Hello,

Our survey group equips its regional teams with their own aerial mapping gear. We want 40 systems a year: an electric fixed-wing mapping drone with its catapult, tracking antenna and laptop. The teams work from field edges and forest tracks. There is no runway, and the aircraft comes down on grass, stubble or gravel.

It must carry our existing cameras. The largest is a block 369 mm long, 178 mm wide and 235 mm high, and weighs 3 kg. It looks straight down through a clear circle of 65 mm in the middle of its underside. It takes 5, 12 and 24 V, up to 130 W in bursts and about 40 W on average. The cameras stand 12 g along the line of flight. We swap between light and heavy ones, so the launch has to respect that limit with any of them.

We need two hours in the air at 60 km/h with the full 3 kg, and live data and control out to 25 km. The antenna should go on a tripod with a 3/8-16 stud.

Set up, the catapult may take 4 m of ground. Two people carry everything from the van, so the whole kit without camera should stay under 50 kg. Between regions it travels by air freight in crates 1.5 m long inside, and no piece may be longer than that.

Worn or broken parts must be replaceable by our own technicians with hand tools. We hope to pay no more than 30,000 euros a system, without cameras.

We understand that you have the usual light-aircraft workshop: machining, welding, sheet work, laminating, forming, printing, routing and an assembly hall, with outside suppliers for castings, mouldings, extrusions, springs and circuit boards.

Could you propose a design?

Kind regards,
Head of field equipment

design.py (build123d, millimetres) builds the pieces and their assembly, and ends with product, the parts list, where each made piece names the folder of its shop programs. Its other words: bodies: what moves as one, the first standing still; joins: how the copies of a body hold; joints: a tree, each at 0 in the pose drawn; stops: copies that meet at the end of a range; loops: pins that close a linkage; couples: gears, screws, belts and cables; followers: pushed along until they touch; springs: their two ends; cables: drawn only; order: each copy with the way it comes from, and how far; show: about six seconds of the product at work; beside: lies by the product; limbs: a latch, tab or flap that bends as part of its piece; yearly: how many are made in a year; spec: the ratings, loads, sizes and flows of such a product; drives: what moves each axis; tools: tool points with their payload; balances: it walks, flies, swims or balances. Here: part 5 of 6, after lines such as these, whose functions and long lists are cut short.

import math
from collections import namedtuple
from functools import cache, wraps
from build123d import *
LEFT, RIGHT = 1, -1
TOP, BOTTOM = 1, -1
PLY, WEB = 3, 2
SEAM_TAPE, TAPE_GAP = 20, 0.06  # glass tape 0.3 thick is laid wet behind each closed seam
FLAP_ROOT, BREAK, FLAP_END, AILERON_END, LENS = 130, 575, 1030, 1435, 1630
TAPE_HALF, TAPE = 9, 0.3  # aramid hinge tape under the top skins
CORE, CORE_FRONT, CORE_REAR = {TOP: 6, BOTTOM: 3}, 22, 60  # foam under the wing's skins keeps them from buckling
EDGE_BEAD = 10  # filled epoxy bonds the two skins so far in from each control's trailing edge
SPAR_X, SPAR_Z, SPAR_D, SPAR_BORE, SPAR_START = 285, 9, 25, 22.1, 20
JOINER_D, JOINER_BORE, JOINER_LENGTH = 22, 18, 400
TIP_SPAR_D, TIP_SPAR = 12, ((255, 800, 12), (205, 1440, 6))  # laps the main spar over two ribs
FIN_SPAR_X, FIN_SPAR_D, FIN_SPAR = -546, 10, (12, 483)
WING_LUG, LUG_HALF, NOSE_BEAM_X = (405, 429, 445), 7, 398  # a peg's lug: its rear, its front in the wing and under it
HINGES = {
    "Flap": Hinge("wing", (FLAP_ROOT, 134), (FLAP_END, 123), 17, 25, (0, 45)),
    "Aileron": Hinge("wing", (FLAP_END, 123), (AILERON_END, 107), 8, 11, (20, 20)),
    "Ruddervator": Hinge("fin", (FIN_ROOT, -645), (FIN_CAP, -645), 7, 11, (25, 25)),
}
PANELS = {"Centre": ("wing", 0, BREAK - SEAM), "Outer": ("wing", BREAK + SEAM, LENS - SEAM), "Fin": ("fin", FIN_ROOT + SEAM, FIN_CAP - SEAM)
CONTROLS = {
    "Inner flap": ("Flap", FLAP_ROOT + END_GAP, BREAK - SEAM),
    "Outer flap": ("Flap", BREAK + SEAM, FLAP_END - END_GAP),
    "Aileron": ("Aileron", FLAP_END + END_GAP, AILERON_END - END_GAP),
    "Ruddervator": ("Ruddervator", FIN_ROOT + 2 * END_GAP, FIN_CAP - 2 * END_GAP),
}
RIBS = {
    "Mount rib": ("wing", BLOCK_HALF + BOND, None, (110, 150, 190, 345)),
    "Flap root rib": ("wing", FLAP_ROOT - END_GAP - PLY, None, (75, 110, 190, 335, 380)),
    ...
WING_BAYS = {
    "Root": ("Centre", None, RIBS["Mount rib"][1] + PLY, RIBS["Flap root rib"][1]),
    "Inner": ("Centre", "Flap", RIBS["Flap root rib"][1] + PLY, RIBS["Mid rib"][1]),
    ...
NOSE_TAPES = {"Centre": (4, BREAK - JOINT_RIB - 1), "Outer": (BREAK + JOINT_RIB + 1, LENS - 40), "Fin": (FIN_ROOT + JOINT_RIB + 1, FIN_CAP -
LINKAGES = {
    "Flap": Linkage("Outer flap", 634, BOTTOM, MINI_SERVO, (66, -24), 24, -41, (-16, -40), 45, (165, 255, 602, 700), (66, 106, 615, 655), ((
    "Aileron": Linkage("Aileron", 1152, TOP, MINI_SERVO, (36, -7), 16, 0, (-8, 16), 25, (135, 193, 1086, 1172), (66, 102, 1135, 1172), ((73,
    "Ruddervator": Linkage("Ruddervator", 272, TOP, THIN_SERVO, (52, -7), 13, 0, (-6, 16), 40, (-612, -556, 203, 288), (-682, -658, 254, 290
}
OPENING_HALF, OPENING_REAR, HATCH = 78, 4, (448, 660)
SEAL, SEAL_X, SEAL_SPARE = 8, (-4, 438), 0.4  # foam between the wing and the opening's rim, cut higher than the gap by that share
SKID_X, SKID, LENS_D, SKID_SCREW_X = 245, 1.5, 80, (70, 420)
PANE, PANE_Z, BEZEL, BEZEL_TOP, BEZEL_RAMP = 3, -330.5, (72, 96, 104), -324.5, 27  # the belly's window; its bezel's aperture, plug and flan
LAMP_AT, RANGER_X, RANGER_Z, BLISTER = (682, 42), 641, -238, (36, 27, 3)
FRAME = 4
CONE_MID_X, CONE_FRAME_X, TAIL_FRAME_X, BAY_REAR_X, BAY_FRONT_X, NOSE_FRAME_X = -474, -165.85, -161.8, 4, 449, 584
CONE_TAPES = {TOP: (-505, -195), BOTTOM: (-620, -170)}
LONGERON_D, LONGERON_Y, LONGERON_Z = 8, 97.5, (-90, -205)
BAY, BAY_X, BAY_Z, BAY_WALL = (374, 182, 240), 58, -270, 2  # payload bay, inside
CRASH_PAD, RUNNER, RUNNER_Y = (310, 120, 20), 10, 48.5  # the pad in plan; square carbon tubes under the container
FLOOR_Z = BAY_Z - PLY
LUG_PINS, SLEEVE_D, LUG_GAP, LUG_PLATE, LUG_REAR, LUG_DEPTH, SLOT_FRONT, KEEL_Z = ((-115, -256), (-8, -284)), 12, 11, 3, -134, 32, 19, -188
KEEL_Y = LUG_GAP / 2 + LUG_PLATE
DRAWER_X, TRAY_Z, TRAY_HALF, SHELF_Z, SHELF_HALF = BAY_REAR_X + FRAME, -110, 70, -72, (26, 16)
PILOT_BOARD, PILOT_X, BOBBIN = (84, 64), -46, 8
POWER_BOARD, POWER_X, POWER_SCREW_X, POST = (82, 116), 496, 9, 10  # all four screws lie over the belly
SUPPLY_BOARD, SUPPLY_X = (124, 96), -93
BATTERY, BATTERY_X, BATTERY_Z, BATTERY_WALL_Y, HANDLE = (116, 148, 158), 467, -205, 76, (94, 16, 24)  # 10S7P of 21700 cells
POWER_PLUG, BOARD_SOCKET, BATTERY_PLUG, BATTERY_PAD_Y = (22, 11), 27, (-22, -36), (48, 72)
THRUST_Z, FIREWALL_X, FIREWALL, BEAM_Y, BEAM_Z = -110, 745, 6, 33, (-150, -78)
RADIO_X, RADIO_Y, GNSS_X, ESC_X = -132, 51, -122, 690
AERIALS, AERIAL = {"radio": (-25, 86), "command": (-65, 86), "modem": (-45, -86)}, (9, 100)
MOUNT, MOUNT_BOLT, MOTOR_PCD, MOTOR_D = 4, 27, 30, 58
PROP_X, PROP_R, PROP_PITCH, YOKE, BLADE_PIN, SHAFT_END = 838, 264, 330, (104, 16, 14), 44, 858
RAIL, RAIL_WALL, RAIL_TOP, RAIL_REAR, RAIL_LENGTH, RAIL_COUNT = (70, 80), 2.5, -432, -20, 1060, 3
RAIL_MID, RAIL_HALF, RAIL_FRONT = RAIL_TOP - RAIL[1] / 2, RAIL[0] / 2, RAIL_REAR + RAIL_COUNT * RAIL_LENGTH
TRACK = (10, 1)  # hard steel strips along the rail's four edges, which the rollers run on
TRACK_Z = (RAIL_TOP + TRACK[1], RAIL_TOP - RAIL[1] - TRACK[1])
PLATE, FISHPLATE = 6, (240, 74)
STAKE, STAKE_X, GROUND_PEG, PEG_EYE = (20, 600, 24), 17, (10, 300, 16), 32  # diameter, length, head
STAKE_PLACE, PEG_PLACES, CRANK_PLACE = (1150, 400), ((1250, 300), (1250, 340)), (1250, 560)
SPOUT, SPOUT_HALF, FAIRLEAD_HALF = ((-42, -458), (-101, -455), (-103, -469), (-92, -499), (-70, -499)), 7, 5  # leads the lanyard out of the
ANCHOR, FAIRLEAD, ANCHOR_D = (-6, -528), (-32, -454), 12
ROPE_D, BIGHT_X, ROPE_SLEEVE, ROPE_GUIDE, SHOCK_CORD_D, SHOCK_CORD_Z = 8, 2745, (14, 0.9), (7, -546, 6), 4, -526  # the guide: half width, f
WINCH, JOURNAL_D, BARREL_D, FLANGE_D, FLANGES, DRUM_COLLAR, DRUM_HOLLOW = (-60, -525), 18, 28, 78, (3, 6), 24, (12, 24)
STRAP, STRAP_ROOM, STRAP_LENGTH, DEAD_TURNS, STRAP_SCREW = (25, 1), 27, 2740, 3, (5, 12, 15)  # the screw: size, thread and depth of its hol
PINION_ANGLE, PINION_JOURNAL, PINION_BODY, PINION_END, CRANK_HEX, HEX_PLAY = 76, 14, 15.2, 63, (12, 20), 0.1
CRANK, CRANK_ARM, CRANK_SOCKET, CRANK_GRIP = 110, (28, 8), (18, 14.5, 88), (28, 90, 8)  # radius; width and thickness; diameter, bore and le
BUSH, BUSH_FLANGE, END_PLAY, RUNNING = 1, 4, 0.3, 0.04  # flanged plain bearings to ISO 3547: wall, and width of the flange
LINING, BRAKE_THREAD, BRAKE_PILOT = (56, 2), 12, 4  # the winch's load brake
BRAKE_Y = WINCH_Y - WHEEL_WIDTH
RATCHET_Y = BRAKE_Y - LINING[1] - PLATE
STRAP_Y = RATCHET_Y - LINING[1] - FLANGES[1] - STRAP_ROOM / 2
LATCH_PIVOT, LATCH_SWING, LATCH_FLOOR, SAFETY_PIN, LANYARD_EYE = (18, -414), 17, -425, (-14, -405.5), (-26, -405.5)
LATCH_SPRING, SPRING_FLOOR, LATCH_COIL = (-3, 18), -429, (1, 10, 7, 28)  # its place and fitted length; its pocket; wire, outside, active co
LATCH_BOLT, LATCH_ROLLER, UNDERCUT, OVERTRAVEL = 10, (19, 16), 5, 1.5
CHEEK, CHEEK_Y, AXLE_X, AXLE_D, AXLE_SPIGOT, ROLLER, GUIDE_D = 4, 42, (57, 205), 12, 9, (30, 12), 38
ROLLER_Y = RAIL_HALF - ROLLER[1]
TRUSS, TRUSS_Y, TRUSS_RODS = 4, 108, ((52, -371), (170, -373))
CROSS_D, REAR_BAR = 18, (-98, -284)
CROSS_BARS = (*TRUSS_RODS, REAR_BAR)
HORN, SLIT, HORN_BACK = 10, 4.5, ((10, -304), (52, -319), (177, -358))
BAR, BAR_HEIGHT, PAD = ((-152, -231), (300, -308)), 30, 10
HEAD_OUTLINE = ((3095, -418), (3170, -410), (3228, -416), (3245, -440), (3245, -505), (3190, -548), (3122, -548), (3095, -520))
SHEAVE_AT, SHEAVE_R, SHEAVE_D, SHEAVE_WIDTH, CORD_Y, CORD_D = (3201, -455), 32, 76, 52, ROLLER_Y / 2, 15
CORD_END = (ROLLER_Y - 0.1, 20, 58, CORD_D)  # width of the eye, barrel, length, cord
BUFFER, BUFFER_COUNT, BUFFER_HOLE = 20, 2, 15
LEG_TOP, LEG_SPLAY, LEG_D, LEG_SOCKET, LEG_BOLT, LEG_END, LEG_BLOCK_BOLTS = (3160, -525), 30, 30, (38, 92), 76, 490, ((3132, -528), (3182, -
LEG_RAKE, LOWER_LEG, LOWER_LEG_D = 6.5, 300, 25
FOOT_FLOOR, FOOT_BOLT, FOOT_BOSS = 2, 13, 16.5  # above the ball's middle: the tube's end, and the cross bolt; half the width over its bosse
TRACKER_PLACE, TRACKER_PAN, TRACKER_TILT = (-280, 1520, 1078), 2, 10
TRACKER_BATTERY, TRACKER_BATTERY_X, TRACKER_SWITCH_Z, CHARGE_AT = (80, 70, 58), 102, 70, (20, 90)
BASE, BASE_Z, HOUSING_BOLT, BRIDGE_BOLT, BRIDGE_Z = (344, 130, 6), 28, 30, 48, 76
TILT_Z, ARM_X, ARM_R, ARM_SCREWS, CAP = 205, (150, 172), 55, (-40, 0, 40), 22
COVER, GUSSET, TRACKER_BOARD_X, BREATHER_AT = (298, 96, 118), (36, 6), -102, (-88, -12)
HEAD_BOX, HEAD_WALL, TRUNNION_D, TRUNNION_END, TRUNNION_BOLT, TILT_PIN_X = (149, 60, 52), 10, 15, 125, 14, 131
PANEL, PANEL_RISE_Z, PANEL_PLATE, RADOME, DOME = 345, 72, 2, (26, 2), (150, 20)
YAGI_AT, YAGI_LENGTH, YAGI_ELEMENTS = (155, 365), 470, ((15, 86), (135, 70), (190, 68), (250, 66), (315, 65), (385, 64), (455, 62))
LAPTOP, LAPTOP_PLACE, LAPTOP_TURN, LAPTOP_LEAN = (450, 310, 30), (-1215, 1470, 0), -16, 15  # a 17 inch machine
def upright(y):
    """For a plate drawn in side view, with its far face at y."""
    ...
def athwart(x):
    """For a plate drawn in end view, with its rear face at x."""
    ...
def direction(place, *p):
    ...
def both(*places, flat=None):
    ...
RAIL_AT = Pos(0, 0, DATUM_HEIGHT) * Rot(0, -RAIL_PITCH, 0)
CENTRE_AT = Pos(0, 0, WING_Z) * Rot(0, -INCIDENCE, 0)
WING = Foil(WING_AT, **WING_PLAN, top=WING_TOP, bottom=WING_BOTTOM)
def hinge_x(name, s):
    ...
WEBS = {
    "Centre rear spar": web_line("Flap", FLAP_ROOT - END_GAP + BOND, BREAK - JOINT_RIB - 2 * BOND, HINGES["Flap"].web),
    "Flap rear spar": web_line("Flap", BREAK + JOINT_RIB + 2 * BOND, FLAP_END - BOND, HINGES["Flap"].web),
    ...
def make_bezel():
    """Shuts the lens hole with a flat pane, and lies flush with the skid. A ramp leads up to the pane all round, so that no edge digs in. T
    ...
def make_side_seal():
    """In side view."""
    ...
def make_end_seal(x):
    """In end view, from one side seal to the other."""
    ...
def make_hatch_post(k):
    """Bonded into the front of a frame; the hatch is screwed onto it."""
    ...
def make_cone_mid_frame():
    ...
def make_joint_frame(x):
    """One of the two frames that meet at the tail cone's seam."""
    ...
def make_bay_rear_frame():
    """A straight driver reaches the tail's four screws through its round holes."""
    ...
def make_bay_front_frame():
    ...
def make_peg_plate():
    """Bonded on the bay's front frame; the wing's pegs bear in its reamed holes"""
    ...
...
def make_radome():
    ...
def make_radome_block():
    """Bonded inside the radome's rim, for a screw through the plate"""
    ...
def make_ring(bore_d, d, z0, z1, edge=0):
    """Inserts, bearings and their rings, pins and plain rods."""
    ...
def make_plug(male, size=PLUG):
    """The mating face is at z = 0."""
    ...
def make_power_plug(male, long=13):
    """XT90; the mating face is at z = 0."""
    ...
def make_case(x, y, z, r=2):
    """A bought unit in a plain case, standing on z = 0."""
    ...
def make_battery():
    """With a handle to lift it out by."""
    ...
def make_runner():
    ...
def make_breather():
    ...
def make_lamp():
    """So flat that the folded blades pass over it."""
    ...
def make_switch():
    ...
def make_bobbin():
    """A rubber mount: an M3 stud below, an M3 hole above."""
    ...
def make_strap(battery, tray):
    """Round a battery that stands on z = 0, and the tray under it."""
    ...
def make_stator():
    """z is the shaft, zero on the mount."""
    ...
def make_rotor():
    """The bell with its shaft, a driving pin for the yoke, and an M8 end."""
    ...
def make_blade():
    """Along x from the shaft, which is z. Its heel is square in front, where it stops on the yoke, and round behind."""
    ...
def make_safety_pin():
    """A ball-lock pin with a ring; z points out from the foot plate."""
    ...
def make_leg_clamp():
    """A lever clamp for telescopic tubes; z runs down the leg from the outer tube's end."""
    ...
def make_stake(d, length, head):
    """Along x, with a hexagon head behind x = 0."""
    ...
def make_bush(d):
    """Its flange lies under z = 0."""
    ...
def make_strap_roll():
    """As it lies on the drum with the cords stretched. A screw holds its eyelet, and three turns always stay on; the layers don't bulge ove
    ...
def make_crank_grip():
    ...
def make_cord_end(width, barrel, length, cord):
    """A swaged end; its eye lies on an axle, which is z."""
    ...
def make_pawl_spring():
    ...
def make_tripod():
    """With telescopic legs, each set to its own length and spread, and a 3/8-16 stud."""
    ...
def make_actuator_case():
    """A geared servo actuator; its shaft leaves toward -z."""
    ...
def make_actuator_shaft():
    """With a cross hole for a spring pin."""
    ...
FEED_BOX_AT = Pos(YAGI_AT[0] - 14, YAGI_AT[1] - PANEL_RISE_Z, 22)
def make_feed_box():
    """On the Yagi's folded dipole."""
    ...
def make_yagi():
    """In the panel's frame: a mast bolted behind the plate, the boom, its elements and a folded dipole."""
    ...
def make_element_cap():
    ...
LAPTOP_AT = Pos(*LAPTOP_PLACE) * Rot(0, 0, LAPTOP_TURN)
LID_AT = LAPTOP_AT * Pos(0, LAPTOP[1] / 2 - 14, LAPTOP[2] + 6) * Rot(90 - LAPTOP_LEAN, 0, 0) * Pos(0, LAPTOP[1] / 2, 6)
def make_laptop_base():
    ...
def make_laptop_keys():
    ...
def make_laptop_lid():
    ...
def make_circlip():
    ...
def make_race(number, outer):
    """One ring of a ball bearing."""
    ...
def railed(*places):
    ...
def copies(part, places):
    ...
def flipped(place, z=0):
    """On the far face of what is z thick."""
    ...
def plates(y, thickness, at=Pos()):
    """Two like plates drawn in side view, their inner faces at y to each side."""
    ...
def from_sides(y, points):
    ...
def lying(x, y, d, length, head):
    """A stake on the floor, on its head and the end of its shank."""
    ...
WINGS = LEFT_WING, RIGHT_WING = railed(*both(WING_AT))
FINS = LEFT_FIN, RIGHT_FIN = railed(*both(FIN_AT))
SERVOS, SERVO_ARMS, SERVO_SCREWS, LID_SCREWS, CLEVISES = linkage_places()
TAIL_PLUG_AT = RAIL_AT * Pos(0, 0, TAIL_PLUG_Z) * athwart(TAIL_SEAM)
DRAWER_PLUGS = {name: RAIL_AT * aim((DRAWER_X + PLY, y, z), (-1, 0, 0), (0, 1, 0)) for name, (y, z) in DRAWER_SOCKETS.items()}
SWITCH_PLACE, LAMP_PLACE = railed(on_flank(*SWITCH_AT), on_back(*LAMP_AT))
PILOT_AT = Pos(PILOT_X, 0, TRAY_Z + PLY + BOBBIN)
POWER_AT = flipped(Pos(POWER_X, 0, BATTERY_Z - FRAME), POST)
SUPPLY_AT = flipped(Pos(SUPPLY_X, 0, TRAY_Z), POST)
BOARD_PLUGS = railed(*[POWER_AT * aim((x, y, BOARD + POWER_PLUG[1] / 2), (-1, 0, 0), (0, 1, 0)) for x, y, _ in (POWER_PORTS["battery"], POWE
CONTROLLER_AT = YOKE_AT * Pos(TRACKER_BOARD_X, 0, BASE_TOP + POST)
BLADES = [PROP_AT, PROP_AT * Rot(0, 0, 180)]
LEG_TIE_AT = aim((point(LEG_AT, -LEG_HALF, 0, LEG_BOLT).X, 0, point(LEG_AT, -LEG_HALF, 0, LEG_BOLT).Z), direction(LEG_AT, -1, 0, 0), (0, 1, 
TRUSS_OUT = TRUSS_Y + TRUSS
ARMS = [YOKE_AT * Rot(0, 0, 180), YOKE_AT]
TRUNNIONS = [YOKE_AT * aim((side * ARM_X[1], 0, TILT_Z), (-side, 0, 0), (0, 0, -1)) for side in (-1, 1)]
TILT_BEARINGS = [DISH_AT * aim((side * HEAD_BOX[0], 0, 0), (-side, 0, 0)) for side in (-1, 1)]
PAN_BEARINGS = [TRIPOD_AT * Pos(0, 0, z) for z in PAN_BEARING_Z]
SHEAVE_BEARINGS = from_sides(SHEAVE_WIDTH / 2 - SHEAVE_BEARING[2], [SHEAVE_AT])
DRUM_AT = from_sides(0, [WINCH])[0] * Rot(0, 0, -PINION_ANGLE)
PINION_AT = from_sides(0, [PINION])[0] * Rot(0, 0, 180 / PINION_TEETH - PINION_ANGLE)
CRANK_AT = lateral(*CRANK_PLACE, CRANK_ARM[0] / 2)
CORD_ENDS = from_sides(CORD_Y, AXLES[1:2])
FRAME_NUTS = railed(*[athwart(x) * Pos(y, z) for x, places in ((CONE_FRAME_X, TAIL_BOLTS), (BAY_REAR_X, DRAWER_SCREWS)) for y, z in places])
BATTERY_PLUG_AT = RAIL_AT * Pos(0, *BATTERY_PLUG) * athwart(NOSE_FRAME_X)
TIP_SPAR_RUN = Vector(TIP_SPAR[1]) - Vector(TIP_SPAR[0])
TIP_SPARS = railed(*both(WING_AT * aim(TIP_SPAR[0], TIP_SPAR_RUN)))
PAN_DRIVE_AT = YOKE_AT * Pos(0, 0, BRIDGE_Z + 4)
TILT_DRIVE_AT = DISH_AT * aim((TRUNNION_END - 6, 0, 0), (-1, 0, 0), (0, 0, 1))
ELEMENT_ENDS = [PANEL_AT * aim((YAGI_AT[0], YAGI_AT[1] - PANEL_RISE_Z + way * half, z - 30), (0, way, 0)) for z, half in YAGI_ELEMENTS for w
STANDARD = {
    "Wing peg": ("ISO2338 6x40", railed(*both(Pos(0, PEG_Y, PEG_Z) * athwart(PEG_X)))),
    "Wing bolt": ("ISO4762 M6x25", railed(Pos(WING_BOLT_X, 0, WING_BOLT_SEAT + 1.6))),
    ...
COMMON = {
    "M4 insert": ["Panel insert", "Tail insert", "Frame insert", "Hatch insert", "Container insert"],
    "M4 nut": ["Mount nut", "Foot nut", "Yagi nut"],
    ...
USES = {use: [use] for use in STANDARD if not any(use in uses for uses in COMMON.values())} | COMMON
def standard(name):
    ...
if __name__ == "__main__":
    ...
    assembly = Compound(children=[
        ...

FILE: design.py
        RAIL_AT * make_hatch_post(0),  # Rear hatch post-1
        RAIL_AT * make_hatch_post(1),  # Front hatch post-1
        RAIL_AT * athwart(CONE_MID_X) * make_cone_mid_frame(),  # Cone mid frame-1
        RAIL_AT * athwart(CONE_FRAME_X) * make_joint_frame(CONE_FRAME_X),  # Cone frame-1
        RAIL_AT * athwart(TAIL_FRAME_X) * make_joint_frame(TAIL_FRAME_X),  # Tail frame-1
        RAIL_AT * athwart(BAY_REAR_X) * make_bay_rear_frame(),  # Bay rear frame-1
        RAIL_AT * athwart(BAY_FRONT_X) * make_bay_front_frame(),  # Bay front frame-1
        RAIL_AT * athwart(BAY_FRONT_X + FRAME) * make_peg_plate(),  # Peg plate-1
        RAIL_AT * athwart(NOSE_FRAME_X) * make_nose_frame(),  # Nose frame-1
        *copies(make_lug_plate(), plates(LUG_GAP / 2, LUG_PLATE)),  # Lug plate
        *copies(make_tube(SLEEVE_D, 2.95, LUG_GAP), from_sides(-LUG_GAP / 2, LUG_PINS)[::2]),  # Lug sleeve
        *copies(make_keel(), plates(KEEL_Y, FRAME)),  # Keel
        RAIL_AT * Pos(0, 0, KEEL_Z) * make_keel_deck(),  # Keel deck-1
        *copies(make_battery_pad(), railed(*[Pos(0, y, 0) * athwart(BAY_FRONT_X + FRAME) for y in (0, -sum(BATTERY_PAD_Y))])),  # Battery pad
        RAIL_AT * athwart(NOSE_FRAME_X) * make_grommet(),  # Grommet-1
        BATTERY_PLUG_AT * make_power_plug(True),  # Battery plug-1
        BATTERY_PLUG_AT * make_power_plug(False),  # Battery socket-1
        *copies(make_power_plug(True), BOARD_PLUGS),  # Board plug
        *copies(make_power_plug(False, BOARD_SOCKET), BOARD_PLUGS),  # Board socket
        *copies(make_ring(LONGERON_D - 2, LONGERON_D, BAY_REAR_X, BAY_FRONT_X + FRAME), railed(*both(*[Pos(0, LONGERON_Y, z) * athwart(0) for z in LONGERON_Z]))),  # Longeron
        RAIL_AT * athwart(DRAWER_X) * make_drawer_front(),  # Drawer front-1
        RAIL_AT * Pos(0, 0, TRAY_Z) * make_avionics_tray(),  # Avionics tray-1
        RAIL_AT * Pos(0, 0, SHELF_Z) * make_receiver_shelf(),  # Receiver shelf-1
        RAIL_AT * Pos(0, 0, BATTERY_Z - FRAME) * make_battery_tray(),  # Battery tray-1
        *copies(make_battery_wall(), plates(BATTERY_WALL_Y, PLY)),  # Battery wall
        *copies(make_motor_beam(), plates(BEAM_Y, PLY)),  # Motor beam
        RAIL_AT * Pos(0, 0, BEAM_Z[0]) * make_controller_shelf(),  # Controller shelf-1
        RAIL_AT * athwart(FIREWALL_X) * make_firewall(),  # Firewall-1
        RAIL_AT * MOTOR_AT * Pos(0, 0, -MOUNT) * make_motor_mount(),  # Motor mount-1
        RAIL_AT * MOTOR_AT * make_stator(),  # Motor stator-1
        RAIL_AT * MOTOR_AT * make_rotor(),  # Motor rotor-1
        RAIL_AT * PROP_AT * make_yoke(),  # Propeller yoke-1
        *copies(make_blade(), railed(*BLADES)),  # Propeller blade
        RAIL_AT * PROP_AT * make_spinner(),  # Spinner-1
        *copies(make_bay_lug(), railed(*[Pos(x, y, BAY_Z) * Rot(0, 0, 180 * (x > SKID_X)) for x, y in BAY_SCREWS])),  # Bay lug
        *copies(make_frame_nut(), FRAME_NUTS),  # Frame nut
        RAIL_AT * Pos(0, 0, FLOOR_Z) * make_container_floor(),  # Container floor-1
        *copies(make_container_side(), plates(BAY[1] / 2, BAY_WALL)),  # Container side
        *copies(make_container_end(), railed(athwart(BAY_X - BAY_WALL), athwart(BAY_X + BAY[0]))),  # Container end
        *copies(make_runner(), railed(*[Pos(0, side * RUNNER_Y, FLOOR_Z - RUNNER / 2) for side in (LEFT, RIGHT)])),  # Runner
        RAIL_AT * make_crash_pad(),  # Crash pad-1
        *copies(make_side_seal(), plates(OPENING_HALF, SEAL)),  # Side seal
        RAIL_AT * athwart(SEAL_X[0]) * make_end_seal(SEAL_X[0]),  # Rear seal-1
        RAIL_AT * athwart(SEAL_X[1]) * make_end_seal(SEAL_X[1]),  # Front seal-1
        RAIL_AT * make_bezel(),  # Window bezel-1
        RAIL_AT * Pos(SKID_X, 0, PANE_Z) * make_ring(0, LENS_D, 0, PANE),  # Sensor window-1
        DRAWER_PLUGS["payload"] * make_plug(False),  # Payload socket-1
        DRAWER_PLUGS["payload data"] * make_plug(False),  # Payload data socket-1
        TAIL_PLUG_AT * make_plug(True),  # Tail plug-1
        TAIL_PLUG_AT * make_plug(False),  # Tail socket-1
        RAIL_AT * PILOT_AT * make_board(PILOT_BOARD),  # Autopilot board-1
        *copies(make_bobbin(), railed(*[PILOT_AT * Pos(x, y, -BOBBIN) for x, y in board_holes(PILOT_BOARD)])),  # Bobbin
        RAIL_AT * POWER_AT * make_board(POWER_BOARD),  # Power board-1
        RAIL_AT * SUPPLY_AT * make_board(SUPPLY_BOARD),  # Supply board-1
        *copies(make_board_post(), [at * Pos(x, y, -POST) for at, size in ((RAIL_AT * POWER_AT, POWER_BOARD), (CONTROLLER_AT, PILOT_BOARD), (RAIL_AT * SUPPLY_AT, SUPPLY_BOARD)) for x, y in board_holes(size)]),  # Board post
        RAIL_AT * Pos(BATTERY_X + BATTERY[0] / 2, 0, BATTERY_Z) * make_battery(),  # Battery-1
        RAIL_AT * Pos(BATTERY_X + BATTERY[0] / 2, 0, BATTERY_Z) * make_strap(BATTERY, FRAME),  # Battery strap-1
        RAIL_AT * flipped(Pos(ESC_X, 0, BEAM_Z[0])) * make_case(80, 44, 22),  # Motor controller-1
        RAIL_AT * Pos(RADIO_X, 0, TRAY_Z + PLY) * make_case(44, 58, 18),  # Radio-1
        RAIL_AT * Pos(RADIO_X + 1, -RADIO_Y, TRAY_Z + PLY) * make_case(50, 34, 10),  # Cellular modem-1
        RAIL_AT * Pos(RADIO_X + 1, RADIO_Y, TRAY_Z + PLY) * make_case(50, 30, 13),  # Command radio-1
        RAIL_AT * Pos(GNSS_X, 0, SHELF_Z + PLY) * make_case(50, 50, 14, 8),  # Position receiver-1
        *copies(make_ring(0, AERIAL[0], 0, AERIAL[1]), railed(*[Pos(x, y, KEEL_Z) for x, y in AERIALS.values()])),  # Aerial
        RAIL_AT * Pos(RANGER_X, 0, RANGER_Z) * make_case(15, 42, 16),  # Range finder-1
        SWITCH_PLACE * make_switch(),  # Arming switch-1
        LAMP_PLACE * make_lamp(),  # Armed lamp-1
        *copies(make_rail(), railed(*[Pos(RAIL_REAR + k * RAIL_LENGTH, 0, RAIL_MID) for k in range(RAIL_COUNT)])),  # Rail
        *copies(make_track(), railed(*[Pos(RAIL_REAR + k * RAIL_LENGTH, side * (RAIL_HALF - TRACK[0] / 2), z) for k in range(RAIL_COUNT) for z in (RAIL_TOP, TRACK_Z[1]) for side in (LEFT, RIGHT)])),  # Track
        *copies(make_fishplate(), [p for x in RAIL_JOINTS for p in plates(RAIL_HALF - RAIL_WALL - PLATE, PLATE, Pos(x, 0, RAIL_MID))]),  # Fishplate
        *copies(make_nut_plate(), [p for x, z in END_SCREWS[2::5] for p in plates(RAIL_HALF - RAIL_WALL - PLATE, PLATE, Pos(x, 0, z))]),  # Nut plate
        *copies(make_foot_plate(), plates(RAIL_HALF, PLATE)),  # Foot plate
        RAIL_AT * make_foot_guard(),  # Foot guard-1
        RAIL_AT * SOLE_AT * make_sole(),  # Sole-1
        lying(*STAKE_PLACE, *STAKE) * make_stake(*STAKE),  # Stake-1
        *copies(make_stake(*GROUND_PEG), [lying(x, y, *GROUND_PEG) for x, y in PEG_PLACES]),  # Ground peg
        CRANK_AT * Pos(0, 0, CRANK_ARM[1] + 2) * make_crank_socket(),  # Crank socket-1
        CRANK_AT * make_crank_arm(),  # Crank arm-1
        CRANK_AT * Pos(CRANK, 0, CRANK_ARM[1]) * make_crank_grip(),  # Crank grip-1
        *copies(make_cross_pin(ANCHOR_D, RAIL[0]), from_sides(0, FOOT_PINS)[::2]),  # Anchor pin
        *copies(make_bush(JOURNAL_D), from_sides(RAIL_HALF, [WINCH])),  # Drum bush
        *copies(make_bush(PINION_JOURNAL), from_sides(RAIL_HALF, [PINION])),  # Pinion bush
        DRUM_AT * make_drum(),  # Drum-1
        DRUM_AT * make_strap_roll(),  # Winch strap-1
        RAIL_AT * upright(RATCHET_Y + PLATE) * make_ratchet(),  # Ratchet wheel-1
        *copies(make_ring(JOURNAL_D + 0.2, LINING[0], 0, LINING[1]), [DRUM_AT * Pos(0, 0, y) for y in (RATCHET_Y - LINING[1], RATCHET_Y + PLATE)]),  # Brake lining
        DRUM_AT * make_winch_wheel(),  # Winch wheel-1
        PINION_AT * make_pinion(),  # Pinion-1
        RAIL_AT * upright(RATCHET_Y + PLATE) * make_pawl(),  # Pawl-1
        RAIL_AT * make_pawl_spring(),  # Pawl spring-1
        from_sides(RATCHET_Y + PLATE + 0.2, [PAWL_PIVOT])[0] * make_tube(16, 1.9, RAIL_HALF - RATCHET_Y - PLATE - 0.2),  # Pawl spacer-1
        from_sides(-FAIRLEAD_HALF, [FAIRLEAD])[0] * make_tube(16, 1.9, 2 * FAIRLEAD_HALF),  # Fairlead-1
        RAIL_AT * make_latch_block(),  # Latch block-1
        RAIL_AT * upright(PLATE / 2) * make_latch(),  # Latch-1
        RAIL_AT * Pos(LATCH_SPRING[0], 0, SPRING_FLOOR) * make_tube(LATCH_COIL[1], LATCH_COIL[0], LATCH_SPRING[1]),  # Latch spring-1
        from_sides(OUTSIDE_RAIL, [SAFETY_PIN])[1] * make_safety_pin(),  # Safety pin-1
        *copies(make_cheek(), plates(CHEEK_Y, CHEEK)),  # Cheek
        *copies(make_axle(), from_sides(0, AXLES)[::2]),  # Roller axle
        *copies(make_ring(AXLE_D, ROLLER[0], 0, ROLLER[1], 0.6), from_sides(ROLLER_Y, AXLES)),  # Roller
        from_sides(-LATCH_ROLLER[1] / 2, AXLES)[0] * make_ring(12.03, LATCH_ROLLER[0], 0, LATCH_ROLLER[1], 0.3),  # Latch roller-1
        *copies(make_tube(16, 1.9, ROLLER_Y - LATCH_ROLLER[1] / 2 - 0.2), from_sides(LATCH_ROLLER[1] / 2 + 0.1, AXLES[:1])),  # Roller spacer
        *copies(make_tube(*ROPE_SLEEVE, 2 * ROLLER_Y - 0.2), from_sides(0.1 - ROLLER_Y, AXLES[2:])[::2]),  # Long roller spacer
        *copies(make_cord_end(*CORD_END), CORD_ENDS),  # Cord end
        *copies(make_guide_washer(), from_sides(RAIL_HALF, AXLES)),  # Guide washer
        RAIL_AT * make_striker(),  # Striker-1
        *copies(make_tube(22, 1.9, TRUSS_Y - CHEEK_Y - CHEEK), from_sides(CHEEK_Y + CHEEK, TRUSS_RODS)),  # Outer spacer
        RAIL_AT * upright(HORN / 2) * make_launch_horn(),  # Launch horn-1
        *copies(make_tube(22, 1.9, CHEEK_Y - HORN / 2), from_sides(HORN / 2, TRUSS_RODS)),  # Inner spacer
        *copies(make_truss(), plates(TRUSS_Y, TRUSS)),  # Truss
        *copies(make_cross_pin(CROSS_D, 2 * TRUSS_Y), from_sides(0, CROSS_BARS)[::2]),  # Cross bar
        *copies(make_cradle_bar(), plates(TRUSS_OUT, PLATE)),  # Cradle bumper
        RAIL_AT * make_cradle_saddle(),  # Cradle saddle-1
        RAIL_AT * make_saddle_liner(),  # Saddle liner-1
        *copies(make_cradle_pad(), plates(TRUSS_Y - PAD, PAD)),  # Cradle pad
        *copies(make_buffer(), railed(*[athwart(HEAD_OUTLINE[0][0] - (k + 1) * BUFFER) for k in range(BUFFER_COUNT)])),  # Buffer
        *copies(make_head_plate(), plates(RAIL_HALF, PLATE)),  # Head plate
        from_sides(0, [SHEAVE_AT])[0] * make_sheave(),  # Sheave-1
        from_sides(0, [SHEAVE_AT])[0] * make_sheave_axle(),  # Sheave axle-1
        *copies(make_race(6001, False), SHEAVE_BEARINGS),  # Sheave inner ring
        *copies(make_race(6001, True), SHEAVE_BEARINGS),  # Sheave outer ring
        *copies(make_tube(16, 1.9, RAIL_HALF - SHEAVE_WIDTH / 2), from_sides(SHEAVE_WIDTH / 2, [SHEAVE_AT])),  # Sheave spacer
        RAIL_AT * make_leg_block(),  # Leg block-1
        *copies(make_leg(), railed(*both(LEG_AT * Pos(0, 0, LEG_SOCKET[0])))),  # Leg
        RAIL_AT * LEG_TIE_AT * make_leg_tie(),  # Leg tie-1
        *copies(make_lower_leg(), railed(*both(LEG_AT * Pos(0, 0, LEG_LENGTH - FOOT_FLOOR - LOWER_LEG)))),  # Lower leg
        *copies(make_leg_clamp(), railed(*both(LEG_AT * Pos(0, 0, LEG_END)))),  # Leg clamp
        *copies(make_leg_foot(), railed(*both(LEG_AT * Pos(0, 0, LEG_LENGTH)))),  # Leg foot
        TRIPOD_AT * make_tripod(),  # Tripod-1
        TRIPOD_AT * make_ring(42, 50, -34, -14),  # Tripod collar-1
        TRIPOD_AT * make_pan_hub(),  # Pan hub-1
        YOKE_AT * Pos(TRACKER_BATTERY_X, 0, BASE_TOP) * make_case(*TRACKER_BATTERY, 5),  # Tracker battery-1
        YOKE_AT * Pos(TRACKER_BATTERY_X, 0, BASE_TOP) * make_strap(TRACKER_BATTERY, BASE[2]),  # Tracker strap-1
        YOKE_AT * lateral(0, COVER[1] / 2, TRACKER_SWITCH_Z) * make_switch(),  # Tracker switch-1
        YOKE_AT * lateral(CHARGE_AT[0], COVER[1] / 2, CHARGE_AT[1]) * make_switch(),  # Charging socket-1
        *copies(make_race(6805, False), PAN_BEARINGS),  # Pan inner ring
        *copies(make_race(6805, True), PAN_BEARINGS),  # Pan outer ring
        PAN_BEARINGS[1] * Pos(0, 0, 7) * make_circlip(),  # Circlip-1
        YOKE_AT * make_pan_housing(),  # Pan housing-1
        YOKE_AT * Pos(0, 0, BASE_Z) * make_tracker_base(),  # Tracker base-1
        flipped(YOKE_AT * Pos(*BREATHER_AT, BASE_Z)) * make_breather(),  # Breather-1
        YOKE_AT * make_pan_bridge(),  # Pan bridge-1
        YOKE_AT * make_tracker_cover(),  # Tracker cover-1
        *copies(make_actuator_case(), (PAN_DRIVE_AT, TILT_DRIVE_AT)),  # Actuator
        *copies(make_actuator_shaft(), (PAN_DRIVE_AT * Rot(0, 0, -TRACKER_PAN), TRUNNIONS[1] * Pos(0, 0, ARM_X[1] - TRUNNION_END + 6))),  # Actuator shaft
        CONTROLLER_AT * make_board(PILOT_BOARD),  # Tracker board-1
        ARMS[0] * make_tracker_arm(),  # Left tracker arm-1
        flipped(TRUNNIONS[0]) * make_arm_cap(),  # Left arm cap-1
        ARMS[1] * make_tracker_arm(),  # Right tracker arm-1
        flipped(TRUNNIONS[1]) * make_arm_cap(),  # Right arm cap-1
        *copies(make_trunnion(), TRUNNIONS),  # Trunnion
        *copies(make_race(6802, False), TILT_BEARINGS),  # Tilt inner ring
        *copies(make_race(6802, True), TILT_BEARINGS),  # Tilt outer ring
        DISH_AT * make_head_box(),  # Head box-1
        PANEL_AT * make_panel_plate(),  # Antenna plate-1
        PANEL_AT * make_radome(),  # Radome-1
        *copies(make_radome_block(), [PANEL_AT * Rot(0, 0, 90 * k) for k in range(4)]),  # Radome block
        PANEL_AT * Pos(0, 0, PANEL_PLATE) * make_case(180, 240, 10, 8),  # Patch antenna-1
        flipped(PANEL_AT * Pos(-60, -PANEL_RISE_Z)) * make_case(70, 56, 22),  # Ground radio-1
        flipped(PANEL_AT * Pos(42, 6 - PANEL_RISE_Z)) * make_case(50, 30, 13),  # Ground command radio-1
        PANEL_AT * make_yagi(),  # Yagi-1
        PANEL_AT * FEED_BOX_AT * make_feed_box(),  # Feed box-1
        PANEL_AT * Pos(YAGI_AT[0], YAGI_AT[1] - PANEL_RISE_Z, YAGI_LENGTH - 30) * make_case(17, 17, 6),  # Boom cap-1
        *copies(make_element_cap(), ELEMENT_ENDS),  # Element cap
        LAPTOP_AT * make_laptop_base(),  # Laptop base-1
        LAPTOP_AT * Pos(0, 30, LAPTOP[2]) * make_laptop_keys(),  # Laptop keys-1
        LID_AT * make_laptop_lid(),  # Laptop lid-1
        LID_AT * make_case(LAPTOP[0] - 44, LAPTOP[1] - 46, 0.6),  # Laptop screen-1
        *standard("Wing peg"),  # Wing peg
        *standard("Wing bolt"),  # Wing bolt
        *standard("M6 washer"),  # M6 washer
        *standard("Wing bolt insert"),  # Wing bolt insert
        *standard("Panel pin"),  # Panel pin
        *standard("Panel screw"),  # Panel screw
        *standard("M4 insert"),  # M4 insert
        *standard("Flap pin"),  # Flap pin
        *standard("Fin screw"),  # Fin screw
        *standard("Servo screw"),  # Servo screw
        *standard("Lid screw"),  # Lid screw
        *standard("Clevis pin"),  # Clevis pin
        *standard("Lock nut"),  # Lock nut
        *standard("Tail peg"),  # Tail peg
        *standard("Tail screw"),  # Tail screw
        *standard("Hatch screw"),  # Hatch screw
        *standard("Cowl screw"),  # Cowl screw
        *standard("Container screw"),  # Container screw
        *standard("Lug bolt"),  # Lug bolt
        *standard("Autopilot screw"),  # Autopilot screw
        *standard("Bobbin nut"),  # Bobbin nut
        *standard("Board screw"),  # Board screw
        *standard("Motor screw"),  # Motor screw
        *standard("Mount bolt"),  # Mount bolt
        *standard("M4 nut"),  # M4 nut
        *standard("Blade bolt"),  # Blade bolt
        *standard("Blade nut"),  # Blade nut
        *standard("Propeller nut"),  # Propeller nut
        *standard("Spinner screw"),  # Spinner screw
        *standard("Fishplate screw"),  # Fishplate screw
        *standard("End plate screw"),  # End plate screw
        *standard("Through bolt"),  # Through bolt
        *standard("Latch bolt"),  # Latch bolt
        *standard("Latch nut"),  # Latch nut
        *standard("Leg bolt"),  # Leg bolt
        *standard("Axle screw"),  # Axle screw
        *standard("Striker screw"),  # Striker screw
        *standard("Cross bar screw"),  # Cross bar screw
        *standard("Housing screw"),  # Housing screw
        *standard("Actuator screw"),  # Actuator screw
        *standard("Pan pin"),  # Pan pin
        *standard("Tilt pin"),  # Tilt pin
        *standard("Antenna screw"),  # Antenna screw
        *standard("Frame screw"),  # Frame screw
        *standard("Skid screw"),  # Skid screw
        *standard("M6 nut"),  # M6 nut
        *standard("Yagi bolt"),  # Yagi bolt
        *standard("Strap screw"),  # Strap screw
        *standard("Foot bolt"),  # Foot bolt
        *standard("Long tapping screw"),  # Long tapping screw
        *standard("Flap rod"),  # Flap rod
        *standard("Aileron rod"),  # Aileron rod
        *standard("Ruddervator rod"),  # Ruddervator rod
    ])


# ======== The product
SIDES = (LEFT, RIGHT)
WHITE, BLACK = "white plastic", "black plastic"
FACES = ("top", "bottom")
FRAMES = ("Cone mid frame", "Cone frame", "Tail frame", "Bay rear frame", "Bay front frame", "Nose frame")
# Grams and stall torque of each servo, and the least and greatest ratio of its linkage. A servo runs at 545 deg/s, and holds 0.6 of its stall torque for good.
SERVO_KINDS = {"Flap": (42, 2.2, 1.8, 2.3), "Aileron": (42, 2.2, 0.76, 1.06), "Ruddervator": (28, 1.1, 0.97, 1.36)}


def word(side):
    return "Left" if side == LEFT else "Right"


def pair(*names):
    """Both hands of mirrored pieces."""
    return [f"{word(side)} {name.lower()}" for name in names for side in SIDES]


def hand(side, name):
    return f"{word(side)} {name.lower()}-1"


def nth(name, k):
    """The k-th copy of a piece, or of one use of a standard part."""
    for piece, uses in COMMON.items():
        if name in uses:
            return f"{piece}-{k + sum(len(STANDARD[use][1]) for use in uses[:uses.index(name)])}"
    return f"{name}-{k}"


def twin(side, name, k=0):
    """That side's copy in the k-th pair of a shared piece."""
    return nth(name, 2 * k + 1 + (side == RIGHT))


def each(name, last=None, first=1):
    return [nth(name, k) for k in range(first, (last or len(STANDARD[name][1])) + 1)]


def skins(side, part):
    return [hand(side, f"{part} {face} skin") for face in FACES]


def control_frame(side, control):
    return [twin(side, f"{control} {piece}") for piece in ("web", "first rib", "last rib")]


def edge_bead(side, control):
    return twin(side, "Ruddervator edge bead") if control == "Ruddervator" else hand(side, f"{control} edge bead")

def control_copies(side, control):
    horns = [hand(side, f"{name} horn") for name, link in LINKAGES.items() if link.control == control]
    return skins(side, control) + control_frame(side, control) + [edge_bead(side, control)] + horns + [twin(side, "Flap pin")] * (control == "Outer flap")


def link_copies(side, name, piece, count):
    k = list(LINKAGES).index(name)
    return [twin(side, piece, count * k + n) for n in range(count)]


CRANK_WELDMENT = ["Crank arm", "Crank socket"]
MADE = {
    ("ASA", WHITE): pair(*[f"{part} {face} skin" for part in (*PANELS, *CONTROLS) for face in FACES], "flank", "tail cone") + ["Deck", "Belly", "Skid", "Radome"],
    ("plywood", "#2b2b2d paint"): [*RIBS, *WEBS, *[f"{control} {end} rib" for control in CONTROLS for end in ("first", "last")], *FRAMES, "Avionics tray", "Receiver shelf", "Battery tray", "Battery wall",
                                   "Motor beam", "Controller shelf", "Firewall", "Container floor", "Container side", "Container end", "Keel", "Keel deck", "Wing beam", "Drawer front"],
    ("PA12", "white paint"): pair("end rib", "root rib") + ["Spar block", "Bolt block", "Fin root rib", "Fin tip", "Tail saddle", "Stern cap", "Nose", "Cowl", "Hatch", "Tail tongue", "Wing nut block",
                                                            "Rear hatch post", "Front hatch post", "Bay lug", "Frame nut", "Seam cover", "Board post", "Pan bridge", "Head box", "Radome block",
                                                            "Air hatch frame", "Air hatch", "Window bezel"],
    ("PA12", "#ff5a1e paint"): pair("trailing cap", "probe fairing", *[f"{name} {piece}" for name in LINKAGES for piece in ("servo box", "servo lid", "horn")]) + ["Right tracker arm", "Right arm cap"],
    ("PA12", "#141c33 paint"): ["Left tracker arm", "Left arm cap"],
    ("PA12", "#c4c6d0 paint"): ["Tracker cover"],
    ("PA12", "black paint"): ["Spinner", "Belly tab", "Striker", "Latch block", "Leg block", "Leg foot", "Foot guard", "Cradle saddle"],
    ("resin", "clear"): pair("tip lens"),
    ("acetal (POM)", BLACK): ["Breakaway shim", "Sheave", "Guide washer"],
    ("aluminium 7075-T6", "aluminium"): ["Dihedral brace", "Peg plate", "Lug plate", "Launch horn", "Anchor pin", "Cross bar"],
    ("aluminium 6061-T6", "aluminium"): ["Motor mount", "Fishplate", "Nut plate", "Fairlead", "Pawl spacer", "Roller spacer", "Long roller spacer", "Inner spacer", "Outer spacer", "Sheave spacer", "Pan housing", "Trunnion", "Antenna plate"],
    ("aluminium 6061-T6", "black paint"): ["Propeller yoke", "Foot plate", "Head plate", "Leg tie", "Pan hub", "Tracker base"],
    ("aluminium 6061-T6", "#1d1d1f paint"): ["Rail"],
    ("aluminium 6063-T6", "black paint"): ["Sole", "Leg", "Lower leg"],
    ("aluminium 6061-T6", "#77787c paint"): ["Cheek"],
    ("aluminium 6061-T6", "#c83c1a paint"): ["Truss"],
    ("stainless steel 304", "stainless steel"): ["Latch spring", "Lug sleeve"],
    ("stainless spring steel 301", "stainless steel"): ["Track"],
    ("hardened shaft steel", "steel"): ["Roller axle"],
    ("wear steel 450 HB", "zinc steel"): ["Latch", "Ratchet wheel", "Pawl"],
    ("alloy steel 42CrMo4", "zinc steel"): ["Sheave axle", "Drum", "Winch wheel", "Pinion"],  # from quenched and tempered bar
    ("structural steel S355", "zinc steel"): CRANK_WELDMENT,
    ("rubber", "black rubber"): ["Buffer", "Cradle bumper", "Grommet"],
    ("foam", "black rubber"): ["Crash pad", "Cradle pad", "Battery pad"],
    ("foam", "white rubber"): ["Side seal", "Rear seal", "Front seal"],
    ("foam", "#e9e6d8 plastic"): pair("fin core"),  # rigid PMI, as in the wing
    ("FR4", "green plastic"): ["Autopilot board", "Tracker board", "Power board", "Supply board"],
}
FOLDERS = {name: name.split(" ", 1)[1].replace(" ", "_") for name in pair("tracker arm", "arm cap")}


def bought(name, grams, finish=BLACK, material="ABS", **more):
    return {"bought": name, "grams": grams, "finish": finish, "material": material, **more}


def carbon(d, bore_d, length):
    return bought(f"carbon tube {d} x {bore_d} x {round(length)}", round(math.pi / 4 * (d * d - bore_d * bore_d) * length * 0.00155), material="carbon fibre")


def glass_tape(length):
    return bought(f"glass tape {SEAM_TAPE} x {TAPE}, laid in epoxy", round(length * SEAM_TAPE * TAPE * 0.0017, 1), "#d8dccb plastic", "fabric", flexible=True)


def epoxy(control):
    _, s0, s1 = CONTROLS[control]
    return bought("epoxy adhesive filled with microballoons", round((s1 - s0) * EDGE_BEAD * 0.0007, 1), "#d8dccb plastic", "resin")


def core_foam(bay, face):
    _, hinge, s0, s1 = WING_BAYS[bay]
    chord = WING.edges((s0 + s1) / 2)[0] - CORE_FRONT - (hinge_x(hinge, s0) + HINGES[hinge].web if hinge else CORE_REAR)
    return bought(f"PMI core foam sheet {CORE[face]} mm, 32 g/l", round(chord * (s1 - s0) * CORE[face] * 32e-6, 1), "#e9e6d8 plastic", "foam")


def thread(male, d, pitch, start, end):
    return {"male": male, "d": d, "pitch": pitch, "from": list(start), "to": list(end)}


MOTOR = "brushless outrunner motor 160 rpm/V 36 V 55 A 2000 W, on two ball bearings"
ACTUATOR_NAME = "geared servo actuator 24 V 1.5 A, 4 N m, with absolute encoder"
LAPTOP_NAME = "laptop computer 17 inch"
ROTOR_END = SHAFT_END - FIREWALL_X - FIREWALL - MOUNT
BOUGHT = {
    **{name: {"bought": STANDARD[uses[0]][0], **({"finish": "blackened steel"} if "rod" in name or name.split()[0] in ("Blade", "Lock") else {})} for name, uses in USES.items()},
    **{name: bought(f"spring pin ISO 8752 {STANDARD[name][0].split()[1]}", grams, "blackened steel", "spring steel") for name, grams in (("Pan pin", 0.9), ("Tilt pin", 0.5))},
    **{name: bought("aramid hinge tape 18 x 0.3", 3, "#c9b04a plastic", "fabric", flexible=True) for name in pair(*[f"{control} hinge tape" for control in CONTROLS])},
    **{f"{name} servo{part}": bought(f"brushless wing servo 7.4 V 2.5 A {torque} N m, metal gears, sealed", mass, material="aluminium 6061-T6") for name, (grams, torque, *_) in SERVO_KINDS.items() for part, mass in (("", grams - 3), (" arm", 3))},
    "Centre spar tube": carbon(SPAR_D, SPAR_BORE, BREAK - SPAR_START),
    "Outer spar tube": carbon(SPAR_D, SPAR_BORE, FLAP_END - BREAK),
    "Wing joiner": carbon(JOINER_D, JOINER_BORE, JOINER_LENGTH),
    "Tip spar": carbon(TIP_SPAR_D, TIP_SPAR_D - 2, TIP_SPAR_RUN.length + 1),
    "Fin spar": carbon(FIN_SPAR_D, FIN_SPAR_D - 2, FIN_SPAR[1] - FIN_SPAR[0]),
    "Longeron": carbon(LONGERON_D, LONGERON_D - 2, BAY_FRONT_X),
    "Clevis": bought("clevis M2.5", 1.5, "blackened steel", "steel C45", threads=[thread(False, 2.5, 0.45, (16, 0, 0), (8.5, 0, 0))]),
    **{f"{name} {half}": bought(f"keyed {half}, {pins} pins, 10 A", 3, "green plastic", "PA6") for name, pins in (("Wing", 10), ("Root", 10), ("Tail", 8)) for half in ("plug", "socket")},
    "Payload socket": bought("keyed socket, 8 pins, 10 A", 3, "green plastic", "PA6"),
    "Payload data socket": bought("keyed socket, 15 pins, 2 A, shielded", 4, "aluminium", "aluminium 6061-T6"),
    "Servo plug": bought("keyed servo plug, 3 pins, 3 A", 0.4, material="PA6"),
    "Servo socket": bought("keyed servo socket, 3 pins, 3 A", 0.4, material="PA6"),
    "Board plug": bought("keyed plug XT90, 90 A", 7, "yellow plastic", "PA6"),
    "Board socket": bought("keyed board socket XT90PW, 90 A", 9, "yellow plastic", "PA6"),
    **{name: core_foam(bay, face) for bay in WING_BAYS for face, named_face in zip((TOP, BOTTOM), FACES) for name in pair(f"{bay} {named_face} core")},
    **{name: glass_tape(s1 - s0) for panel, (s0, s1) in NOSE_TAPES.items() for name in pair(f"{panel} nose tape")},
    **{name: glass_tape(x1 - x0) for name, (x0, x1) in zip(("Upper cone tape", "Lower cone tape"), CONE_TAPES.values())},
    **{edge_bead(side, control).split("-")[0]: epoxy(control) for control in CONTROLS for side in SIDES},
    "Saddle liner": bought("self-adhesive felt 2 mm", 2, "black rubber", "felt"),
    **{name: glass_tape(750) for name in pair("side tape")},
    **{name: bought("self-adhesive EPDM sealing strip 13 x 1.5 with bead", 1.5, "black rubber", "rubber EPDM") for name in pair("deck seal", "nose seal")},
    "Runner": bought(f"square carbon tube {RUNNER} x {RUNNER} x 1 x 440", 25, material="carbon fibre"),
    "Battery plug": bought("keyed anti-spark plug XT90-S, 90 A", 7, "yellow plastic", "PA6"),
    "Battery socket": bought("keyed socket XT90, 90 A", 7, "yellow plastic", "PA6"),
    "Navigation light": {"bought": "LED 3"},
    "Pitot probe": bought("pitot-static probe 6 x 140, with two nipples", 8, "aluminium", "aluminium 6061-T6"),
    "Airspeed sensor": bought("differential pressure sensor 5 V, I2C, with two barbs", 4),
    "Motor stator": bought(MOTOR, 350, "aluminium", "aluminium 6061-T6", threads=[thread(False, 4, 0.7, (x, y, 0), (x, y, 7.5)) for x, y in MOTOR_BOLTS]),
    "Motor rotor": bought(MOTOR, 270, "blackened steel", "steel C45", threads=[thread(True, 8, 1.25, (0, 0, ROTOR_END), (0, 0, ROTOR_END - 15)), thread(False, 3, 0.5, (0, 0, ROTOR_END), (0, 0, ROTOR_END - 10))]),
    "Propeller blade": bought("carbon propeller blade 21 x 13 inch, 8 mm root", 34, material="carbon fibre"),
    "Motor controller": bought("brushless motor controller 12S 80 A with brake", 130, "aluminium", "aluminium 6061-T6"),
    "Battery": bought("lithium-ion battery 10S7P 36 V 35 Ah with 80 A fuse, protection, balancer, thermistor and lifting handle", 5000, "#2a3f7a plastic"),
    "Battery strap": bought("hook-and-loop strap 25 x 700", 18, "black rubber", "fabric", flexible=True),
    "Radio": bought("data and video radio 2.4 GHz 12 V 8 W, with Ethernet", 80, "aluminium", "aluminium 6061-T6"),
    "Command radio": bought("command radio 868 MHz 5 V 2 W", 20, "aluminium", "aluminium 6061-T6"),
    "Cellular modem": bought("3G modem 5 V 3 W", 30),
    "Position receiver": bought("satellite receiver with compass 5 V", 35),
    "Aerial": bought("dipole aerial 50 ohm", 12),
    "Range finder": bought("laser range finder 5 V", 12),
    "Arming switch": bought("sealed push switch 12 mm, 24 V 1 A, latching", 8),
    "Armed lamp": bought("sealed flat LED indicator 12 mm, 24 to 48 V 10 mA", 4),
    "Bobbin": bought("rubber bobbin mount 8 x 8 M3", 1.5, "black rubber", "rubber", threads=[thread(True, 3, 0.5, (0, 0, 0), (0, 0, -8)), thread(False, 3, 0.5, (0, 0, BOBBIN), (0, 0, BOBBIN - 5.5))]),
    "Sensor window": bought("hard-coated optical polycarbonate window 80 x 3", 18, "clear", "PC"),
    "Safety pin": bought("ball-lock pin 5 x 82 with ring", 22, "stainless steel", "stainless steel 304"),
    "Roller": bought("track roller LR5001-X, 12 x 30 x 12, 4 kN static", 42, "stainless steel", "bearing steel 100Cr6"),
    "Cord end": bought("swaged eye end for elastic cord 15, eye 12", 40, "aluminium", "aluminium 6061-T6"),
    "Winch strap": bought("polyester webbing 25 x 1 x 3200, 9 kN, with eyelet and sewn loop", 70, "black rubber", "fabric", flexible=True),
    **{f"{name} bush": bought(f"flanged plain bearing {d} x {d + 2 * BUSH} x {PLATE + BUSH}, PTFE-lined", grams, "stainless steel", "phosphor bronze") for name, d, grams in (("Drum", JOURNAL_D, 5), ("Pinion", PINION_JOURNAL, 4))},
    "Crank grip": bought("revolving handle 28 x 90, M8", 110, material="PA6-GF30", threads=[thread(True, CRANK_GRIP[2], 1.25, (0, 0, -CRANK_ARM[1]), (0, 0, 0))]),
    "Brake lining": bought("sintered friction washer 56 x 18.2 x 2", 27, "#5a4632 paint", "sintered bronze"),
    "Pawl spring": bought("torsion spring, wire 1 on 18, 3 coils, wound 60 deg as fitted", 1.5, "stainless steel", "stainless spring steel 301", flexible=True),
    "Stake": bought("marquee stake 20 x 600", 1450, "zinc steel", "steel C45"),
    "Ground peg": bought("ground peg 10 x 300", 185, "zinc steel", "steel C45"),
    "Latch roller": bought("needle roller bearing NK 12/16", 16, "stainless steel", "steel C45"),
    **{f"{name} {ring} ring": {"bought": f"BEARING {number}"} for name, number in (("Sheave", 6001), ("Pan", 6805), ("Tilt", 6802)) for ring in ("inner", "outer")},
    "Leg clamp": bought("telescopic tube lever clamp 30 / 25", 45, material="PA6-GF30"),
    "Tripod": bought("tripod with 3/8-16 stud", 2400, material="aluminium 6061-T6", threads=[thread(True, 9.52, 1.588, (0, 0, 10), (0, 0, 0))]),
    "Tripod collar": bought("tripod with 3/8-16 stud", 30, "#1c4fc4 paint", "aluminium 6061-T6"),
    "Tracker battery": bought("lithium-ion battery 6S2P 22 V 7 Ah with 10 A fuse, protection and thermistor", 600, "#2a3f7a plastic"),
    "Tracker strap": bought("hook-and-loop strap 25 x 350", 9, "black rubber", "fabric", flexible=True),
    "Tracker switch": bought("sealed push switch 12 mm, 24 V 5 A, latching", 8),
    "Charging socket": bought("sealed keyed socket 12 mm, 2 pins, 5 A, with cap", 8),
    "Circlip": bought("circlip DIN 471 25 x 1.2", 2, "blackened steel", "spring steel", flexible=True),
    "Actuator": bought(ACTUATOR_NAME, 140, "aluminium", "aluminium 6061-T6", threads=[thread(False, 3, 0.5, (x, y, 0), (x, y, 8)) for x, y in ACTUATOR_SCREWS]),
    "Actuator shaft": bought(ACTUATOR_NAME, 15, "stainless steel", "stainless steel 304"),
    "Patch antenna": bought("patch array antenna 2.4 GHz 17 dBi", 220, "aluminium", "aluminium 5052-H32"),
    "Ground radio": bought("data and video radio 2.4 GHz 24 V 10 W, with Wi-Fi to the laptop", 130, "aluminium", "aluminium 6061-T6"),
    "Yagi": bought("Yagi antenna 868 MHz, 7 elements, with mast", 320, "aluminium", "aluminium 6063-T6"),
    **{name: bought("Yagi antenna 868 MHz, 7 elements, with mast", grams) for name, grams in (("Element cap", 1), ("Boom cap", 2), ("Feed box", 20))},
    "Ground command radio": bought("command radio 868 MHz 24 V 3 W", 25, "aluminium", "aluminium 6061-T6"),
    "Breather": bought("membrane vent plug M12", 5),
    "Laptop base": bought(LAPTOP_NAME, 2500, "#8b8d92 plastic"),
    "Laptop keys": bought(LAPTOP_NAME, 150, "#2a2b2e plastic"),
    "Laptop lid": bought(LAPTOP_NAME, 700),
    "Laptop screen": bought(LAPTOP_NAME, 100, WHITE, "glass"),
}
PIECES = {name: {"folder": FOLDERS.get(name, name.lower().replace(" ", "_")), "material": material, "finish": finish} for (material, finish), names in MADE.items() for name in names} | BOUGHT
PIECES["Drum"]["threads"] = [thread(True, BRAKE_THREAD, 1.75, (0, 0, OUTSIDE_RAIL), (0, 0, BRAKE_Y + BRAKE_PILOT + 3)),
                             thread(False, STRAP_SCREW[0], 0.8, (BARREL_D / 2, 0, STRAP_Y), (BARREL_D / 2 - STRAP_SCREW[1], 0, STRAP_Y))]
PIECES["Winch wheel"]["threads"] = [thread(False, BRAKE_THREAD, 1.75, (0, 0, BRAKE_Y + BRAKE_PILOT + 1), (0, 0, OUTSIDE_RAIL))]
PIECES["Pan hub"]["threads"] = [thread(False, 9.52, 1.588, (0, 0, 0), (0, 0, 12))]

# ---- Order of assembly
AHEAD, PORT, UP = (direction(RAIL_AT, *v) for v in ((1, 0, 0), (0, 1, 0), (0, 0, 1)))
SKY = Vector(0, 0, 1)


def put(names, way=None, travel=60, **more):
    """One step; a name without a number is the piece's only copy."""
    names = [name if name[0] == "@" or name[-1].isdigit() else f"{name}-1" for name in ([names] if isinstance(names, str) else names)]
    return [{"put": names, **({"from": list(way), "travel": travel} if way else {}), **more}]


def group(name, steps, way=None, travel=60, **more):
    return [{"group": name, "steps": steps}] + put(f"@{name}", way, travel, **more)


def driven(name, among=None, back=False):
    """Standard parts, each along its own axis; those that point the same way share a step."""
    code, places = STANDARD[name]
    ways = {}
    for copy, place in zip(each(name), places):
        if among is None or copy in among:
            ways.setdefault(tuple(round(v, 5) for v in direction(place, 0, 0, -1 if back else 1)), []).append(copy)
    return [step for way, names in ways.items() for step in put(names, Vector(way), float(code.split("x")[-1]) + 4 if "x" in code else 16)]


def axes(side, fin=False):
    """Forward, outboard and upward on a wing or fin."""
    at = (FINS if fin else WINGS)[side == RIGHT]
    return direction(at, 1, 0, 0), direction(at, 0, side, 0), direction(at, 0, 0, 1)


def cores(side, panel, face):
    return [hand(side, f"{bay} {face} core") for bay, (of, *_) in WING_BAYS.items() if of.lower() == panel]


def top_skin(side, panel, controls, up):
    inside = [hand(side, f"{control} hinge tape") for control in controls] + cores(side, panel, "top")
    return group(f"{word(side)} {panel} top", put(skins(side, panel)[0]) + put(inside, -up, 20), up, 90)


def fin_cores(side):
    """The upper half and the lower."""
    return [twin(side, f"{word(of)} fin core") for of in (side, -side)]


def bottom_skin(side, panel, up):
    inside = [hand(side, f"{panel} nose tape")] + cores(side, panel, "bottom")
    way = {"path": [list(up * -11.5), list(AHEAD * (WING_LUG[2] - WING_LUG[1])), list(up * -90)]} if panel == "centre" else {"way": -up, "travel": 90}
    steps = put(skins(side, panel)[1]) + put(inside, up, 40) + put("Air hatch frame", up, 40) * ((side, panel) == (RIGHT, "outer"))
    return group(f"{word(side)} {panel} bottom", steps, **way)


def box_steps(side, name):
    _, out, up = axes(side, name == "Ruddervator")
    return group(f"{word(side)} {name} box", put(hand(side, f"{name} servo box")) + put(link_copies(side, name, "Servo socket", 1), -out, 15), up, 90)


def control_steps(side, control):
    ahead, out, up = axes(side, control == "Ruddervator")
    top, bottom = skins(side, control)
    steps = put(bottom) + [step for copy in control_frame(side, control) for step in put(copy, up, 50)] + put(edge_bead(side, control), up, 50) + put(top, up, 50)
    steps += [step for name, link in LINKAGES.items() if link.control == control for step in put(hand(side, f"{name} horn"), up * link.out)]
    steps += put(twin(side, "Flap pin"), -out, 16) * (control == "Outer flap")
    return group(f"{word(side)} {control}", steps, -ahead, 70)


def servo_steps(side, name):
    k, link = list(LINKAGES).index(name), LINKAGES[name]
    (near, far), along = link_copies(side, name, "Clevis", 2), direction(CLEVISES[k][side == RIGHT], 1, 0, 0)
    out, nuts = axes(side, name == "Ruddervator")[2] * link.out, link_copies(side, name, "Lock nut", 2)
    return (put([twin(side, f"{name} servo"), twin(side, f"{name} servo arm")], out) + driven("Servo screw", link_copies(side, name, "Servo screw", 2))
            + put(link_copies(side, name, "Servo plug", 1), path=[list(axes(side, name == "Ruddervator")[1] * 6), list(out * 40)])
            + group(f"{word(side)} {name} pushrod", put(twin(side, f"{name} rod")) + put(nuts[0], -along, 12) + put(nuts[1], along, 12) + put(near, -along, 12) + put(far, along, 12), out, 30)
            + driven("Clevis pin", link_copies(side, name, "Clevis pin", 2)) + put(hand(side, f"{name} servo lid"), out, 50) + driven("Lid screw", link_copies(side, name, "Lid screw", 4)))


def centre_panel_steps():
    up = direction(RAIL_AT * CENTRE_AT, 0, 0, 1)
    steps = put("Spar block") + put("Dihedral brace", -up)
    for side in SIDES:
        ahead, out, _ = axes(side)
        for name in ("Centre spar tube", "Mount rib", "Flap root rib", "Mid rib"):
            steps += put(twin(side, name), out, 600)
        steps += put(twin(side, "Centre rear spar"), -ahead, 200) + put(hand(side, "end rib"), out, 40) + put(twin(side, "Wing socket"), out, 30)
    steps += put("Bolt block", -AHEAD, 90)
    for side in SIDES:
        steps += bottom_skin(side, "centre", up) + top_skin(side, "centre", ["Inner flap"], up) + put(hand(side, "trailing cap"), -axes(side)[0], 70) + control_steps(side, "Inner flap")
    return steps + driven("Wing peg")


def outer_panel_steps(side):
    ahead, out, up = axes(side)
    steps = put(twin(side, "Outer spar tube")) + put(twin(side, "Wing joiner"), -out, 220) + put(hand(side, "root rib"), -out, 260) + put(twin(side, "Wing plug"), -out, 30)
    steps += driven("Panel pin", [twin(side, "Panel pin")]) + driven("Panel insert", [twin(side, "Panel insert")])
    steps += put(twin(side, "Flap rib"), out, 260) + put(twin(side, "Aileron rib"), out, 20)
    along = direction(TIP_SPARS[side == RIGHT], 0, 0, 1)
    steps += put(twin(side, "Tip spar"), along, 260) + put(twin(side, "Tip rib"), along, 20) + bottom_skin(side, "outer", up)
    for name in ("Flap", "Aileron"):
        steps += put(twin(side, f"{name} rear spar"), up, 90) + box_steps(side, name)
    steps += top_skin(side, "outer", ["Outer flap", "Aileron"], up) + group(f"{word(side)} tip", put(hand(side, "tip lens")) + put(twin(side, "Navigation light"), -out, 15), out, 30)
    steps += put(hand(side, "probe fairing"), ahead)
    if side == RIGHT:  # the hoses go onto the probe through the open hatch
        steps += put("Pitot probe", ahead) + group("air hatch", put("Air hatch") + put("Airspeed sensor", up, 20), -up, 30) + driven("Air hatch screw")
    return steps + control_steps(side, "Outer flap") + control_steps(side, "Aileron") + servo_steps(side, "Flap") + servo_steps(side, "Aileron")


def fin_plug(side, half):
    return twin(side, f"Servo {half}", len(LINKAGES))


def fin_steps(side):
    _, out, up = axes(side, True)
    steps = put(twin(side, "Fin spar")) + put(twin(side, "Fin root rib"), -out, 80) + put(twin(side, "Fin rib"), out, 320) + put(twin(side, "Fin outer rib"), out, 220)
    steps += put(fin_cores(side)[0], up, 20) + put(fin_cores(side)[1], -up, 20)
    steps += put(fin_plug(side, "plug"), -out, 20) + bottom_skin(side, "fin", up) + put(twin(side, "Fin rear spar"), up) + box_steps(side, "Ruddervator") + top_skin(side, "fin", ["Ruddervator"], up) + put(twin(side, "Fin tip"), out, 30)
    return steps + control_steps(side, "Ruddervator") + servo_steps(side, "Ruddervator")


def frame_nuts(name, last, first=1):
    return group(name, put(each("Frame nut", last, first)) + driven("Frame insert", each("Frame insert", last, first)), -AHEAD, 30)


def tail_steps():
    """The fins' leads are drawn through the saddle and the cone frame before their plug goes on."""
    steps = put("Cone frame") + driven("Tail peg") + put("Tail tongue", UP, 30) + driven("Tail insert") + frame_nuts("tail nuts", 4)
    steps += put("Left tail cone", PORT, 130) + put(["Upper cone tape", "Lower cone tape"], -PORT, 130) + put("Cone mid frame", -PORT, 130) + put("Right tail cone", -PORT, 130) + put("Stern cap", -AHEAD, 20)
    steps += group("saddle", put("Tail saddle") + [step for side in SIDES for step in put(fin_plug(side, "socket"), axes(side, True)[1], 15)], UP) + put("Tail plug", AHEAD, 30)
    for side in SIDES:
        steps += group(f"{word(side)} fin", fin_steps(side), axes(side, True)[1])
    return steps + driven("Fin screw")


def drawer_steps():
    steps = put("Avionics tray") + put(each("Bobbin", 4), UP, 15) + driven("Bobbin nut") + put("Autopilot board", UP, 30) + driven("Autopilot screw") + put(["Radio", "Cellular modem", "Command radio"], UP, 30)
    steps += put(each("Board post", 12, 9), -UP, 20) + put("Supply board", -UP, 30) + driven("Supply board screw") + put("Drawer front", AHEAD, 20)
    steps += group("shelf", put("Receiver shelf") + put("Position receiver", UP, 20) + put("Tail socket", -UP, 20), -AHEAD, 180)
    return steps + put([*each("Root socket", 2), "Payload socket", "Payload data socket"], AHEAD, 20)
